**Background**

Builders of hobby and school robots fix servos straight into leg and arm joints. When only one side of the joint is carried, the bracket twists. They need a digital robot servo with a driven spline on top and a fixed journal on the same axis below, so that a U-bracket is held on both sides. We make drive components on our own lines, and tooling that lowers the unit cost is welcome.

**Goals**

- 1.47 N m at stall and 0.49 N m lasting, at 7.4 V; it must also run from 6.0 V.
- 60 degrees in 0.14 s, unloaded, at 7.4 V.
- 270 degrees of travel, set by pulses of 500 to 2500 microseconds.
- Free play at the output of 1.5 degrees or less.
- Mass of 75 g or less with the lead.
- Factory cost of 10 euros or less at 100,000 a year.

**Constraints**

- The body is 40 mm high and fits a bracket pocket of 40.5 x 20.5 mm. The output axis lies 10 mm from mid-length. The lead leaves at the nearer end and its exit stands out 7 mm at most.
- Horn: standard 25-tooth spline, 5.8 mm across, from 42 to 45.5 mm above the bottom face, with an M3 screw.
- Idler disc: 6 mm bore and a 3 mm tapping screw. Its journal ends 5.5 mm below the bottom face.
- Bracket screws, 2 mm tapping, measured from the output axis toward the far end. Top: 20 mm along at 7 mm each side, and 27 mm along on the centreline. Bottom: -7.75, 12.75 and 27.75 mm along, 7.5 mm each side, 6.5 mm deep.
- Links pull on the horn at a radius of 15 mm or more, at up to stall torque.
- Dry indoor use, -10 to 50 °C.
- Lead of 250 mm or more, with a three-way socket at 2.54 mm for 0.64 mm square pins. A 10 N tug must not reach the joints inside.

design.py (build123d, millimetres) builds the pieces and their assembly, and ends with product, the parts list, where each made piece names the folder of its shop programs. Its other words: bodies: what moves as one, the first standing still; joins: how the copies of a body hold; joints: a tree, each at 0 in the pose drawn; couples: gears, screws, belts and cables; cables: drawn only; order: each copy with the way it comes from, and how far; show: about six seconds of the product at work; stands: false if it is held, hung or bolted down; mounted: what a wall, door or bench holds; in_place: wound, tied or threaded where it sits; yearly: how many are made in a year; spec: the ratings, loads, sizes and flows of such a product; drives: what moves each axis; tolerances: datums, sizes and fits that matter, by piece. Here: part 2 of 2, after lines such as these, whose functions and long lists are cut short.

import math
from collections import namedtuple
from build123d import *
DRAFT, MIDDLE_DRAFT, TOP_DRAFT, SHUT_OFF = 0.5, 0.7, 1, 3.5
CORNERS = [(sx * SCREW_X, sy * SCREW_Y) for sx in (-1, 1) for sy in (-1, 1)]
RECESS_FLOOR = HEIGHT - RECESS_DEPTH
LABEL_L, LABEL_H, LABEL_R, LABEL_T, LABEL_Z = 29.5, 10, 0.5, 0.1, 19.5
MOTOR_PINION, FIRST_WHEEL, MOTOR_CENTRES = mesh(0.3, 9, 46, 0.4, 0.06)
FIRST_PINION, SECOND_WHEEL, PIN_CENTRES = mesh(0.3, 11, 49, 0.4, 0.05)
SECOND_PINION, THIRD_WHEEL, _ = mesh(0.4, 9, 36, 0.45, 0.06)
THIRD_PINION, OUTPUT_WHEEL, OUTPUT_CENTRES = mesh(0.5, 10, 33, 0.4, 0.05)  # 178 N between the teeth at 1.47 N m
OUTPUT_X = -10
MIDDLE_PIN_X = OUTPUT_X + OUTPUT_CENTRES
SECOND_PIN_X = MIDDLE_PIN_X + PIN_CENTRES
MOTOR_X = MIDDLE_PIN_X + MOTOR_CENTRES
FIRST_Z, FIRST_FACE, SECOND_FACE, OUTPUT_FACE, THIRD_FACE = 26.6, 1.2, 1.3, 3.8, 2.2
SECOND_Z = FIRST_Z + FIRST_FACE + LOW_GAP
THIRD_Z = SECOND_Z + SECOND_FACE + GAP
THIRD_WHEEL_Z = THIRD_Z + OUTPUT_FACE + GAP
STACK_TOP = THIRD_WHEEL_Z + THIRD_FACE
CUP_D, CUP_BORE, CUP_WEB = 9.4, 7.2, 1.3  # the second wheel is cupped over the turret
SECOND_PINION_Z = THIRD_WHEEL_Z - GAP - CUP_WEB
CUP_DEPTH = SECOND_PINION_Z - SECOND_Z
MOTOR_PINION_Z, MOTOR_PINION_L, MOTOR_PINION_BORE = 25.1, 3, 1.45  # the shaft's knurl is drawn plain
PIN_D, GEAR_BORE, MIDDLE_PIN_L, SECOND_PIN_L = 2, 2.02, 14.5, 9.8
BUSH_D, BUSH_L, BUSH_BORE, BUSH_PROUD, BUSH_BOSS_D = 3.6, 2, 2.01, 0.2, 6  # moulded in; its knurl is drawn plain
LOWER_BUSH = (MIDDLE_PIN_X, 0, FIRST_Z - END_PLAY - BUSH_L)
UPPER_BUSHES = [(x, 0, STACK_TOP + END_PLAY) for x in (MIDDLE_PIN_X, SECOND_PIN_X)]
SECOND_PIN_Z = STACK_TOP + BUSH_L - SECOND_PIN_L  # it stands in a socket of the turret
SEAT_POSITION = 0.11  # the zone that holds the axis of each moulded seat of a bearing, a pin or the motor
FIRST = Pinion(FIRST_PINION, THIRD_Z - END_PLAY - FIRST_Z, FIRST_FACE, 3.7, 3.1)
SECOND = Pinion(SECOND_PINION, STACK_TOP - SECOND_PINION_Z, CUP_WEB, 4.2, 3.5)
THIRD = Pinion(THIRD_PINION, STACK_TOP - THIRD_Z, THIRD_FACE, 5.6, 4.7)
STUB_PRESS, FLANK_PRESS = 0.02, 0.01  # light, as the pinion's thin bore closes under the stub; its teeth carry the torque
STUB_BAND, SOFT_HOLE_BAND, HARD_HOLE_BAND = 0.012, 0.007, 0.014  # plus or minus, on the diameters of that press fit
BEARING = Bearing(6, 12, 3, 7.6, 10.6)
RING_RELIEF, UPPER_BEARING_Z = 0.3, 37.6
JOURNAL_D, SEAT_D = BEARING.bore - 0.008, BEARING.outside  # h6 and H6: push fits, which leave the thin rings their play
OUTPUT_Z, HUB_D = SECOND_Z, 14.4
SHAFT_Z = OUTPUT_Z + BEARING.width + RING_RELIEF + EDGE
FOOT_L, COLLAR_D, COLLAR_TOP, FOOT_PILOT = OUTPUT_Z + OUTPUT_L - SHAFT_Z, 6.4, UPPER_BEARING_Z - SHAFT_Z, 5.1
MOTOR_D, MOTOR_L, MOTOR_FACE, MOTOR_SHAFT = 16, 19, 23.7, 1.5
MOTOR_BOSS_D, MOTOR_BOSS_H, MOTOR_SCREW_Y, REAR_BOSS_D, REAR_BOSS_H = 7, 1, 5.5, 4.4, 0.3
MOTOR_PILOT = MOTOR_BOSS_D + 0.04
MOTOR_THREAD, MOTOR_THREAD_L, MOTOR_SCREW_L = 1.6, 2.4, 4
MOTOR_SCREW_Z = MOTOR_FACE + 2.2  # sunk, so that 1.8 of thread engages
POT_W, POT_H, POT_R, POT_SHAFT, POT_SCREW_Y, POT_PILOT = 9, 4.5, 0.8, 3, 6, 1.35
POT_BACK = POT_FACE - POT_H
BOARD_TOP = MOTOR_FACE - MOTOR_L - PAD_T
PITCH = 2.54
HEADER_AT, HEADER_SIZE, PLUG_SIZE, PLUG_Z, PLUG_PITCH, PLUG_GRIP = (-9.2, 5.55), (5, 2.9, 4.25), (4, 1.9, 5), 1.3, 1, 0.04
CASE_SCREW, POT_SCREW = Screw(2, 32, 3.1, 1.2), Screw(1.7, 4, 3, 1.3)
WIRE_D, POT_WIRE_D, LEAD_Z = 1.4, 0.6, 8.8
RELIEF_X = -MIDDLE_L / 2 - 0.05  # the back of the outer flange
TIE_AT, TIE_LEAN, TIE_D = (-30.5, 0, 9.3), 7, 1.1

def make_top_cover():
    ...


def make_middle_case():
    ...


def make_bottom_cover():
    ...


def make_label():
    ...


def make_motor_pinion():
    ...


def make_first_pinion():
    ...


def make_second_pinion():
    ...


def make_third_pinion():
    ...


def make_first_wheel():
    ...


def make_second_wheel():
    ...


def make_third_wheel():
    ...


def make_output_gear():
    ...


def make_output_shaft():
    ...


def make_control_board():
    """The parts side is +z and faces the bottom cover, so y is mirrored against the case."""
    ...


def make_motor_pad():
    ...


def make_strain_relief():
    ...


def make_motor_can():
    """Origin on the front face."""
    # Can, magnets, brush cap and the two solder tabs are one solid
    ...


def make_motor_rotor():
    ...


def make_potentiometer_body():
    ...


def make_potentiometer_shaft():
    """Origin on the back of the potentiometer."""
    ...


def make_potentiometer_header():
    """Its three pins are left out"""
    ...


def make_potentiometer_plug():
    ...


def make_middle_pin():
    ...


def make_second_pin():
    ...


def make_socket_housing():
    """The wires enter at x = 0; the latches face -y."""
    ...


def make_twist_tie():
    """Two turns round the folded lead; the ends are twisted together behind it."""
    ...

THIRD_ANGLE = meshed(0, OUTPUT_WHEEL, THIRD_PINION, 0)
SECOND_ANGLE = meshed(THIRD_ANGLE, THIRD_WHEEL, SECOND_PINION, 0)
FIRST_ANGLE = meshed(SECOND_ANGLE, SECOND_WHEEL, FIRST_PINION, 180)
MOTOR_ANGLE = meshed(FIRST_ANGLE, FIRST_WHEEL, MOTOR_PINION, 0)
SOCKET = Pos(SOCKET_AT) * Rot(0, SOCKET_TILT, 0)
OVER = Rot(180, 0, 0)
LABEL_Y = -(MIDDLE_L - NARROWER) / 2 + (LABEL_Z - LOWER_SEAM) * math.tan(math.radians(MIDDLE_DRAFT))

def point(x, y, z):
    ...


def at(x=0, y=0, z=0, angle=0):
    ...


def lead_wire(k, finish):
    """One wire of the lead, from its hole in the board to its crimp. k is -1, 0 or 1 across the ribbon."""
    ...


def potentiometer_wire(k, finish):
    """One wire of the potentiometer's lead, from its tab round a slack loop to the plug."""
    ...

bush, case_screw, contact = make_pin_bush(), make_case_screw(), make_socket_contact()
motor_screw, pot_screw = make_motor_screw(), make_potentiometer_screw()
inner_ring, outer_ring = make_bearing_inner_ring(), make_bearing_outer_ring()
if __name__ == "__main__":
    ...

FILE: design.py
    assembly = Compound(children=[
        at() * make_middle_case(),  # Middle case-1
        at() * make_top_cover(),  # Top cover-1
        at() * make_bottom_cover(),  # Bottom cover-1
        *[at(x, y, RECESS_FLOOR) * case_screw for x, y in CORNERS],  # Case screw
        at(0, LABEL_Y, LABEL_Z) * Rot(90 - MIDDLE_DRAFT, 0, 0) * make_label(),  # Label-1
        at(OUTPUT_X, 0, OUTPUT_Z) * make_output_gear(),  # Output gear-1
        at(OUTPUT_X, 0, SHAFT_Z) * make_output_shaft(),  # Output shaft-1
        *[at(OUTPUT_X, 0, z) * inner_ring for z in (UPPER_BEARING_Z, OUTPUT_Z)],  # Bearing inner ring
        *[at(OUTPUT_X, 0, z) * outer_ring for z in (UPPER_BEARING_Z, OUTPUT_Z)],  # Bearing outer ring
        at(MIDDLE_PIN_X, 0, STACK_TOP, THIRD_ANGLE) * OVER * make_third_pinion(),  # Third pinion-1
        at(MIDDLE_PIN_X, 0, THIRD_WHEEL_Z, THIRD_ANGLE) * make_third_wheel(),  # Third wheel-1
        at(SECOND_PIN_X, 0, SECOND_PINION_Z, SECOND_ANGLE) * make_second_pinion(),  # Second pinion-1
        at(SECOND_PIN_X, 0, SECOND_Z, SECOND_ANGLE) * make_second_wheel(),  # Second wheel-1
        at(MIDDLE_PIN_X, 0, FIRST_Z, FIRST_ANGLE) * make_first_pinion(),  # First pinion-1
        at(MIDDLE_PIN_X, 0, FIRST_Z, FIRST_ANGLE) * make_first_wheel(),  # First wheel-1
        at(MOTOR_X, 0, MOTOR_PINION_Z, MOTOR_ANGLE) * make_motor_pinion(),  # Motor pinion-1
        at(*LOWER_BUSH) * make_middle_pin(),  # Middle pin-1
        at(SECOND_PIN_X, 0, SECOND_PIN_Z) * make_second_pin(),  # Second pin-1
        *[at(*place) * bush for place in (LOWER_BUSH, *UPPER_BUSHES)],  # Pin bush
        at(MOTOR_X, 0, MOTOR_FACE) * make_motor_can(),  # Motor can-1
        at(MOTOR_X, 0, MOTOR_FACE) * make_motor_rotor(),  # Motor rotor-1
        *[at(MOTOR_X, y, MOTOR_SCREW_Z) * motor_screw for y in (-MOTOR_SCREW_Y, MOTOR_SCREW_Y)],  # Motor screw
        at(OUTPUT_X, 0, POT_BACK) * make_potentiometer_body(),  # Potentiometer body-1
        at(OUTPUT_X, 0, POT_BACK) * make_potentiometer_shaft(),  # Potentiometer shaft-1
        *[at(OUTPUT_X, y, POT_BACK) * OVER * pot_screw for y in (-POT_SCREW_Y, POT_SCREW_Y)],  # Potentiometer screw
        at(0, 0, BOARD_TOP) * OVER * make_control_board(),  # Control board-1
        at(MOTOR_X, 0, BOARD_TOP) * make_motor_pad(),  # Motor pad-1
        at(*HEADER_AT, BOARD_TOP) * make_potentiometer_header(),  # Potentiometer header-1
        at(*HEADER_AT, BOARD_TOP + PLUG_Z) * make_potentiometer_plug(),  # Potentiometer plug-1
        at(RELIEF_X, 0, LEAD_Z) * make_strain_relief(),  # Strain relief-1
        SOCKET * make_socket_housing(),  # Socket housing-1
        *[SOCKET * Pos(0, 0, k * PITCH) * contact for k in (1, 0, -1)],  # Socket contact
        Pos(TIE_AT) * Rot(0, TIE_LEAN, 0) * make_twist_tie(),  # Twist tie-1
    ])

UP, DOWN = [0, 0, 1], [0, 0, -1]
MOTOR = "brushed DC motor 1619, three-pole, 7.4 V, 21500 rpm, 2.7 ohm, 8.7 mN m and 2.7 A at stall, knurled 1.5 shaft"
POTENTIOMETER = "servo potentiometer 5k, 9 mm, endless, 330 degrees electrical, split blade shaft"
BALL_BEARING = {"bought": "ball bearing MR126 6x12x3", "material": "bearing steel 100Cr6", "finish": "steel"}
CASE = {"material": "PA6-GF30", "finish": "#26262a plastic"}
BRASS = {"material": "brass C360", "finish": "brass"}
# Quenched and tempered bar, about 30 HRC. The second mesh has 590 MPa on its flanks at the rated torque, and bears 700 for good.
STEEL = {"material": "alloy steel 42CrMo4", "finish": "steel"}
SHAFT_STEEL = {**STEEL, "finish": "brass"}
# Both members of the last two meshes, 58 HRC. Their flanks have 960 MPa at the rated torque and 1670 at 1.47 N m, and bear 1300
# for good and 2400 at rest. The output gear's roots, with shift and notch, have 470 MPa at 1.47 N m, and bear 600 both ways for good.
CASE_STEEL = {"material": "case-hardening steel 16MnCr5", "finish": "dark grey steel"}


def thread(screw, pitch, length):
    return [{"male": True, "d": screw.d, "pitch": pitch, "from": [0, 0, length - screw.length], "to": [0, 0, -screw.length]}]


def hinge(name, x, z, **more):
    return {"name": name, "type": "hinge", "on": "case", "moves": name, "at": point(x, 0, z), "axis": UP, **more}


def put(*copies, way=UP, travel=20):
    return {"put": list(copies), "from": way, "travel": travel}


def centred(diameter, z, band):
    """A stub or its hole, which runs true to the gear's teeth."""
    return {"features": [{"at": [0, 0, z], "d": diameter, "size": [-band, band], "position": 0.03}]}


def gear_seat(x, diameter, z):
    """A moulded seat that sets the centre distance of two gears."""
    return {"at": [x, 0, z], "d": diameter, "position": SEAT_POSITION}


product = {
    "name": "Dual-shaft digital robot servo",
    "yearly": 100000,
    "pieces": {
        "Top cover": {"folder": "top_cover", **CASE},
        "Middle case": {"folder": "middle_case", **CASE},
        "Bottom cover": {"folder": "bottom_cover", **CASE},
        "Label": {"folder": "label", "material": "PET", "finish": "#222226 plastic"},
        "Output gear": {"folder": "output_gear", **CASE_STEEL},
        "Output shaft": {"folder": "output_shaft", **SHAFT_STEEL},
        "Third pinion": {"folder": "third_pinion", **CASE_STEEL},
        "Third wheel": {"folder": "third_wheel", **CASE_STEEL},
        "Second pinion": {"folder": "second_pinion", **CASE_STEEL},
        "Second wheel": {"folder": "second_wheel", **STEEL},
        "First pinion": {"folder": "first_pinion", **STEEL},
        "First wheel": {"folder": "first_wheel", **BRASS},
        "Motor pinion": {"folder": "motor_pinion", **BRASS},
        "Pin bush": {"folder": "pin_bush", **BRASS},
        "Control board": {"folder": "control_board", "material": "FR4", "finish": "green plastic"},
        "Motor pad": {"folder": "motor_pad", "material": "silicone", "finish": "grey rubber"},
        "Strain relief": {"folder": "strain_relief", "material": "TPE", "finish": "black rubber"},
        "Motor can": {"bought": MOTOR, "material": "steel", "finish": "zinc steel", "grams": 14, "threads": [
            {"male": False, "d": MOTOR_THREAD, "pitch": 0.35, "from": [0, y, 0], "to": [0, y, -MOTOR_THREAD_L]} for y in (-MOTOR_SCREW_Y, MOTOR_SCREW_Y)]},
        "Motor rotor": {"bought": MOTOR, "material": "steel", "finish": "steel", "grams": 7},
        "Potentiometer body": {"bought": POTENTIOMETER, "material": "PBT-GF30", "finish": "dark grey plastic", "grams": 0.8},
        "Potentiometer shaft": {"bought": POTENTIOMETER, "material": "acetal (POM)", "finish": "black plastic", "grams": 0.2},
        "Potentiometer header": {"bought": "JST SH header BM03B-SRSS-TB, 3-way", "material": "PA6", "finish": "white plastic", "grams": 0.08},
        "Potentiometer plug": {"bought": "JST SH plug SHR-03V-S-B with contacts, 3-way", "material": "PBT-GF30", "finish": "white plastic", "grams": 0.05},
        "Bearing inner ring": {**BALL_BEARING, "grams": 0.4},
        "Bearing outer ring": {**BALL_BEARING, "grams": 0.85},
        "Middle pin": {"bought": "hardened ground needle pin 2x14.5", "material": "bearing steel 100Cr6", "finish": "steel", "grams": 0.36},
        "Second pin": {"bought": "DIN 5402 hardened ground needle pin 2x9.8", "material": "bearing steel 100Cr6", "finish": "steel", "grams": 0.24},
        "Case screw": {"bought": "pan head thread-forming screw for plastics 2x32", "material": "steel", "finish": "blackened steel", "grams": 0.8,
                       "threads": thread(CASE_SCREW, -0.6, 8)},
        "Motor screw": {"bought": "ISO7045 M1.6x4"},  # set with thread lock, which is no piece here
        "Potentiometer screw": {"bought": "flange head thread-forming screw for plastics 1.7x4, flange 5", "material": "steel", "finish": "zinc steel", "grams": 0.15,
                                "threads": thread(POT_SCREW, -0.5, POT_SCREW.length)},
        "Socket housing": {"bought": "JR servo plug housing, 3-way, 2.54 pitch", "material": "PA6", "finish": "#1c1c1e plastic", "grams": 0.2},
        "Socket contact": {"bought": "JR female crimp contact 3 A", "material": "phosphor bronze", "finish": "tin", "grams": 0.07},
        "Twist tie": {"bought": "plastic-coated wire twist tie", "material": "PVC", "finish": "black plastic", "grams": 0.2},
    },
    "bodies": {
        "case": ["Middle case-1"],
        # Bearing 1 is the upper one. Bearing 2 turns by its outer ring. The potentiometer's blade springs into the shaft's socket.
        "output": ["Output gear-1", "Output shaft-1", "Bearing inner ring-1", "Bearing outer ring-2", "Potentiometer shaft-1"],
        "third gear": ["Third pinion-1", "Third wheel-1"],
        "second gear": ["Second pinion-1", "Second wheel-1"],
        "first gear": ["First pinion-1", "First wheel-1"],
        "rotor": ["Motor rotor-1", "Motor pinion-1"],
    },
    "joins": [
        *[[f"{gear} pinion-1", f"{gear} wheel-1", "press"] for gear in ("First", "Second", "Third")],
        ["Motor pinion-1", "Motor rotor-1", "press"],
        ["Output shaft-1", "Output gear-1", "press"],
        ["Middle case-1", "Pin bush-1", "overmould"],
        *[["Top cover-1", f"Pin bush-{k}", "overmould"] for k in (2, 3)],
        ["Control board-1", "Motor can-1", "solder"],
        ["Potentiometer header-1", "Control board-1", "solder"],
        ["Potentiometer plug-1", "Potentiometer header-1", "press"],
        ["Label-1", "Middle case-1", "glue"],
        *[[f"Socket contact-{k}", "Socket housing-1", "snap"] for k in (1, 2, 3)],
    ],
    "joints": [
        hinge("output", OUTPUT_X, UPPER_BEARING_Z, range=[-135, 135]),
        hinge("third gear", MIDDLE_PIN_X, THIRD_Z + THIRD.length / 2),
        hinge("second gear", SECOND_PIN_X, SECOND_PINION_Z + SECOND.length / 2),
        hinge("first gear", MIDDLE_PIN_X, FIRST_Z + FIRST.length / 2),
        hinge("rotor", MOTOR_X, MOTOR_FACE),
    ],
    "couples": [  # teeth and pins run in 0.3 g of grease, which is no piece here
        {"follows": "third gear", "drive": "output", "ratio": -OUTPUT_WHEEL.teeth / THIRD_PINION.teeth, "between": ["Third pinion-1", "Output gear-1"]},
        {"follows": "second gear", "drive": "third gear", "ratio": -THIRD_WHEEL.teeth / SECOND_PINION.teeth, "between": ["Second pinion-1", "Third wheel-1"]},
        {"follows": "first gear", "drive": "second gear", "ratio": -SECOND_WHEEL.teeth / FIRST_PINION.teeth, "between": ["First pinion-1", "Second wheel-1"]},
        {"follows": "rotor", "drive": "first gear", "ratio": -FIRST_WHEEL.teeth / MOTOR_PINION.teeth, "between": ["Motor pinion-1", "First wheel-1"]},
    ],
    # At 7.2 V, lead and bridge leave 2.48 A: 7.9 mN m x 300.5 = 1.5 N m at stall with scant grease (64%), and 1.8 freshly greased (78%).
    # The rated torque takes 0.66 A, 1.2 W in the cold winding: at 45 K/W it settles at 95 C in a room, and 125 C in air of 50 C.
    # At 7.4 V, 21500 rpm / 300.5 = 0.14 s for 60 degrees. There is no hard stop: the range is the controller's.
    "drives": [{"joint": "output", "by": ["Motor can-1", "Motor rotor-1"], "rated": 0.49, "peak": 1.47, "speed": 428, "brake": False}],
    # Rails: 6.0 to 7.4 V from the host on the red and brown wires, 0.1 A running free and 2.6 A at stall;
    #   3.3 V, 5 mA from the board's regulator U2 for the controller U1 and the potentiometer.
    # Motor: the H-bridge Q1 to Q4 (4 A), through the motor's two tabs, which are soldered into the board.
    # Motor temperature: the thermistor RT1 on the board, under the motor's pad, to an analogue input of U1.
    # Potentiometer: three wires and a keyed plug in J2, to 3.3 V, the controller's analogue input and ground.
    # Command: pulses of 500 to 2500 microseconds on the orange wire. There is no brake or stop input; the host cuts the supply.
    # U1's firmware closes the loop, keeps the neutral that is set at the final test, ends a stall after 2 s and folds the drive back
    #   from 85 C at RT1. It is not part of this design
    "cables": [
        lead_wire(-1, "#ff8a2a plastic"), lead_wire(0, "#e81c1c plastic"), lead_wire(1, "#4a2626 plastic"),
        potentiometer_wire(-1, "red plastic"), potentiometer_wire(0, "white plastic"), potentiometer_wire(1, "black plastic"),
    ],
    "order": [
        {"put": ["Middle case-1"]},
        put("Pin bush-1"),  # all three bushes are in place when the case leaves its moulds
        {"group": "motor", "steps": [{"put": ["Motor can-1", "Motor rotor-1"]}, put("Motor pinion-1")]},
        put("@motor", way=DOWN, travel=30),
        put("Motor screw-1", "Motor screw-2"),
        put("Potentiometer body-1", "Potentiometer shaft-1", way=DOWN, travel=35),  # its three wires are on its tabs already
        put("Potentiometer screw-1", "Potentiometer screw-2", way=DOWN, travel=25),
        put("Motor pad-1", way=DOWN),
        # The board comes with the lead soldered in. It takes the potentiometer's plug outside the case, then goes onto the motor's tabs.
        {"group": "board", "steps": [{"put": ["Control board-1"]}, put("Potentiometer header-1"), put("Potentiometer plug-1")]},
        put("@board", way=DOWN),
        # Pins, gears and bearings all drop in from above, one at a time.
        put("Middle pin-1", "Second pin-1"),
        {"group": "first gear", "steps": [{"put": ["First wheel-1"]}, put("First pinion-1")]},
        put("@first gear"),
        {"group": "second gear", "steps": [{"put": ["Second wheel-1"]}, put("Second pinion-1")]},
        put("@second gear"),
        put("Bearing inner ring-2", "Bearing outer ring-2"),
        {"group": "output", "steps": [{"put": ["Output gear-1"]}, put("Output shaft-1")]},
        put("@output"),  # it is turned until its socket finds the blade; either way round will do, as the spline has no index
        {"group": "third gear", "steps": [{"put": ["Third wheel-1"]}, put("Third pinion-1", way=DOWN)]},
        put("@third gear"),
        put("Bearing inner ring-1", "Bearing outer ring-1"),
        {"group": "top", "steps": [{"put": ["Top cover-1"]}, put("Pin bush-2", "Pin bush-3", way=DOWN)]},
        put("@top", travel=25),
        put("Strain relief-1", way=DOWN),  # it is on the lead since that was soldered to the board
        put("Bottom cover-1", way=DOWN, travel=15),
        put(*[f"Case screw-{k}" for k in (1, 2, 3, 4)], travel=40),
        put("Label-1", way=[0, -1, 0]),
        # The contacts are crimped on the wires and housed before the lead is soldered in
        {"group": "socket", "steps": [{"put": ["Socket housing-1"]},
                                      put(*[f"Socket contact-{k}" for k in (1, 2, 3)], way=list(-Plane(SOCKET).x_dir))]},
        put("@socket", way=[1, 0, 0]),
        {"put": ["Twist tie-1"], "in_place": "tied"},
    ],
    "show": [
        {"move": {"output": 135}, "seconds": 1.2}, {"move": {"output": -135}, "seconds": 2},
        {"move": {"output": 60}, "seconds": 1.4}, {"move": {"output": -45}, "seconds": 0.9}, {"move": {"output": 0}, "seconds": 0.5},
    ],
    "tolerances": {
        **{f"{name} pinion": centred(pinion.stub_d, pinion.stub_l / 2, STUB_BAND)
           for name, pinion in (("First", FIRST), ("Second", SECOND), ("Third", THIRD))},
        "First wheel": centred(FIRST.stub_d - STUB_PRESS, FIRST_FACE / 2, SOFT_HOLE_BAND),
        "Second wheel": centred(SECOND.stub_d - STUB_PRESS, CUP_DEPTH + CUP_WEB / 2, SOFT_HOLE_BAND),
        "Third wheel": centred(THIRD.stub_d - STUB_PRESS, THIRD_FACE / 2, HARD_HOLE_BAND),
        "Output gear": {"features": [{"at": [0, 0, BEARING.width / 2], "d": SEAT_D, "size": "H6", "position": 0.03}]},
        "Output shaft": {"features": [{"at": [0, 0, COLLAR_TOP + BEARING.width / 2], "d": JOURNAL_D, "size": "h6", "position": 0.03}]},
        # The moulds are tuned on first shots, so that the standing rings of the bearings push home by hand and the gears' centres are true.
        "Top cover": {"features": [
            {**gear_seat(OUTPUT_X, BEARING.outside, UPPER_BEARING_Z + BEARING.width / 2), "size": [-0.02, 0.08]},
            *[gear_seat(x, BUSH_D, z + BUSH_L / 2) for x, _, z in UPPER_BUSHES]]},
        "Middle case": {"features": [
            {**gear_seat(OUTPUT_X, BEARING.bore, OUTPUT_Z + BEARING.width / 2), "size": [-0.08, 0.02]},
            gear_seat(MIDDLE_PIN_X, BUSH_D, FIRST_Z - BUSH_L / 2), gear_seat(SECOND_PIN_X, PIN_D, SECOND_PINION_Z - PIN_D),
            gear_seat(MOTOR_X, MOTOR_PILOT, MOTOR_FACE + MOTOR_BOSS_H / 2)]},
    },
    "stands": False,
    "mounted": ["Bottom cover-1", "Top cover-1"],
    "spec": {"grams": 61, "volts": 7.4, "watts": 6, "celsius": [-10, 50], "mates": [["Output shaft-1", "M3"]],
             "loads": [{"joint": "output", "newton_metres": 1.47}]},
}
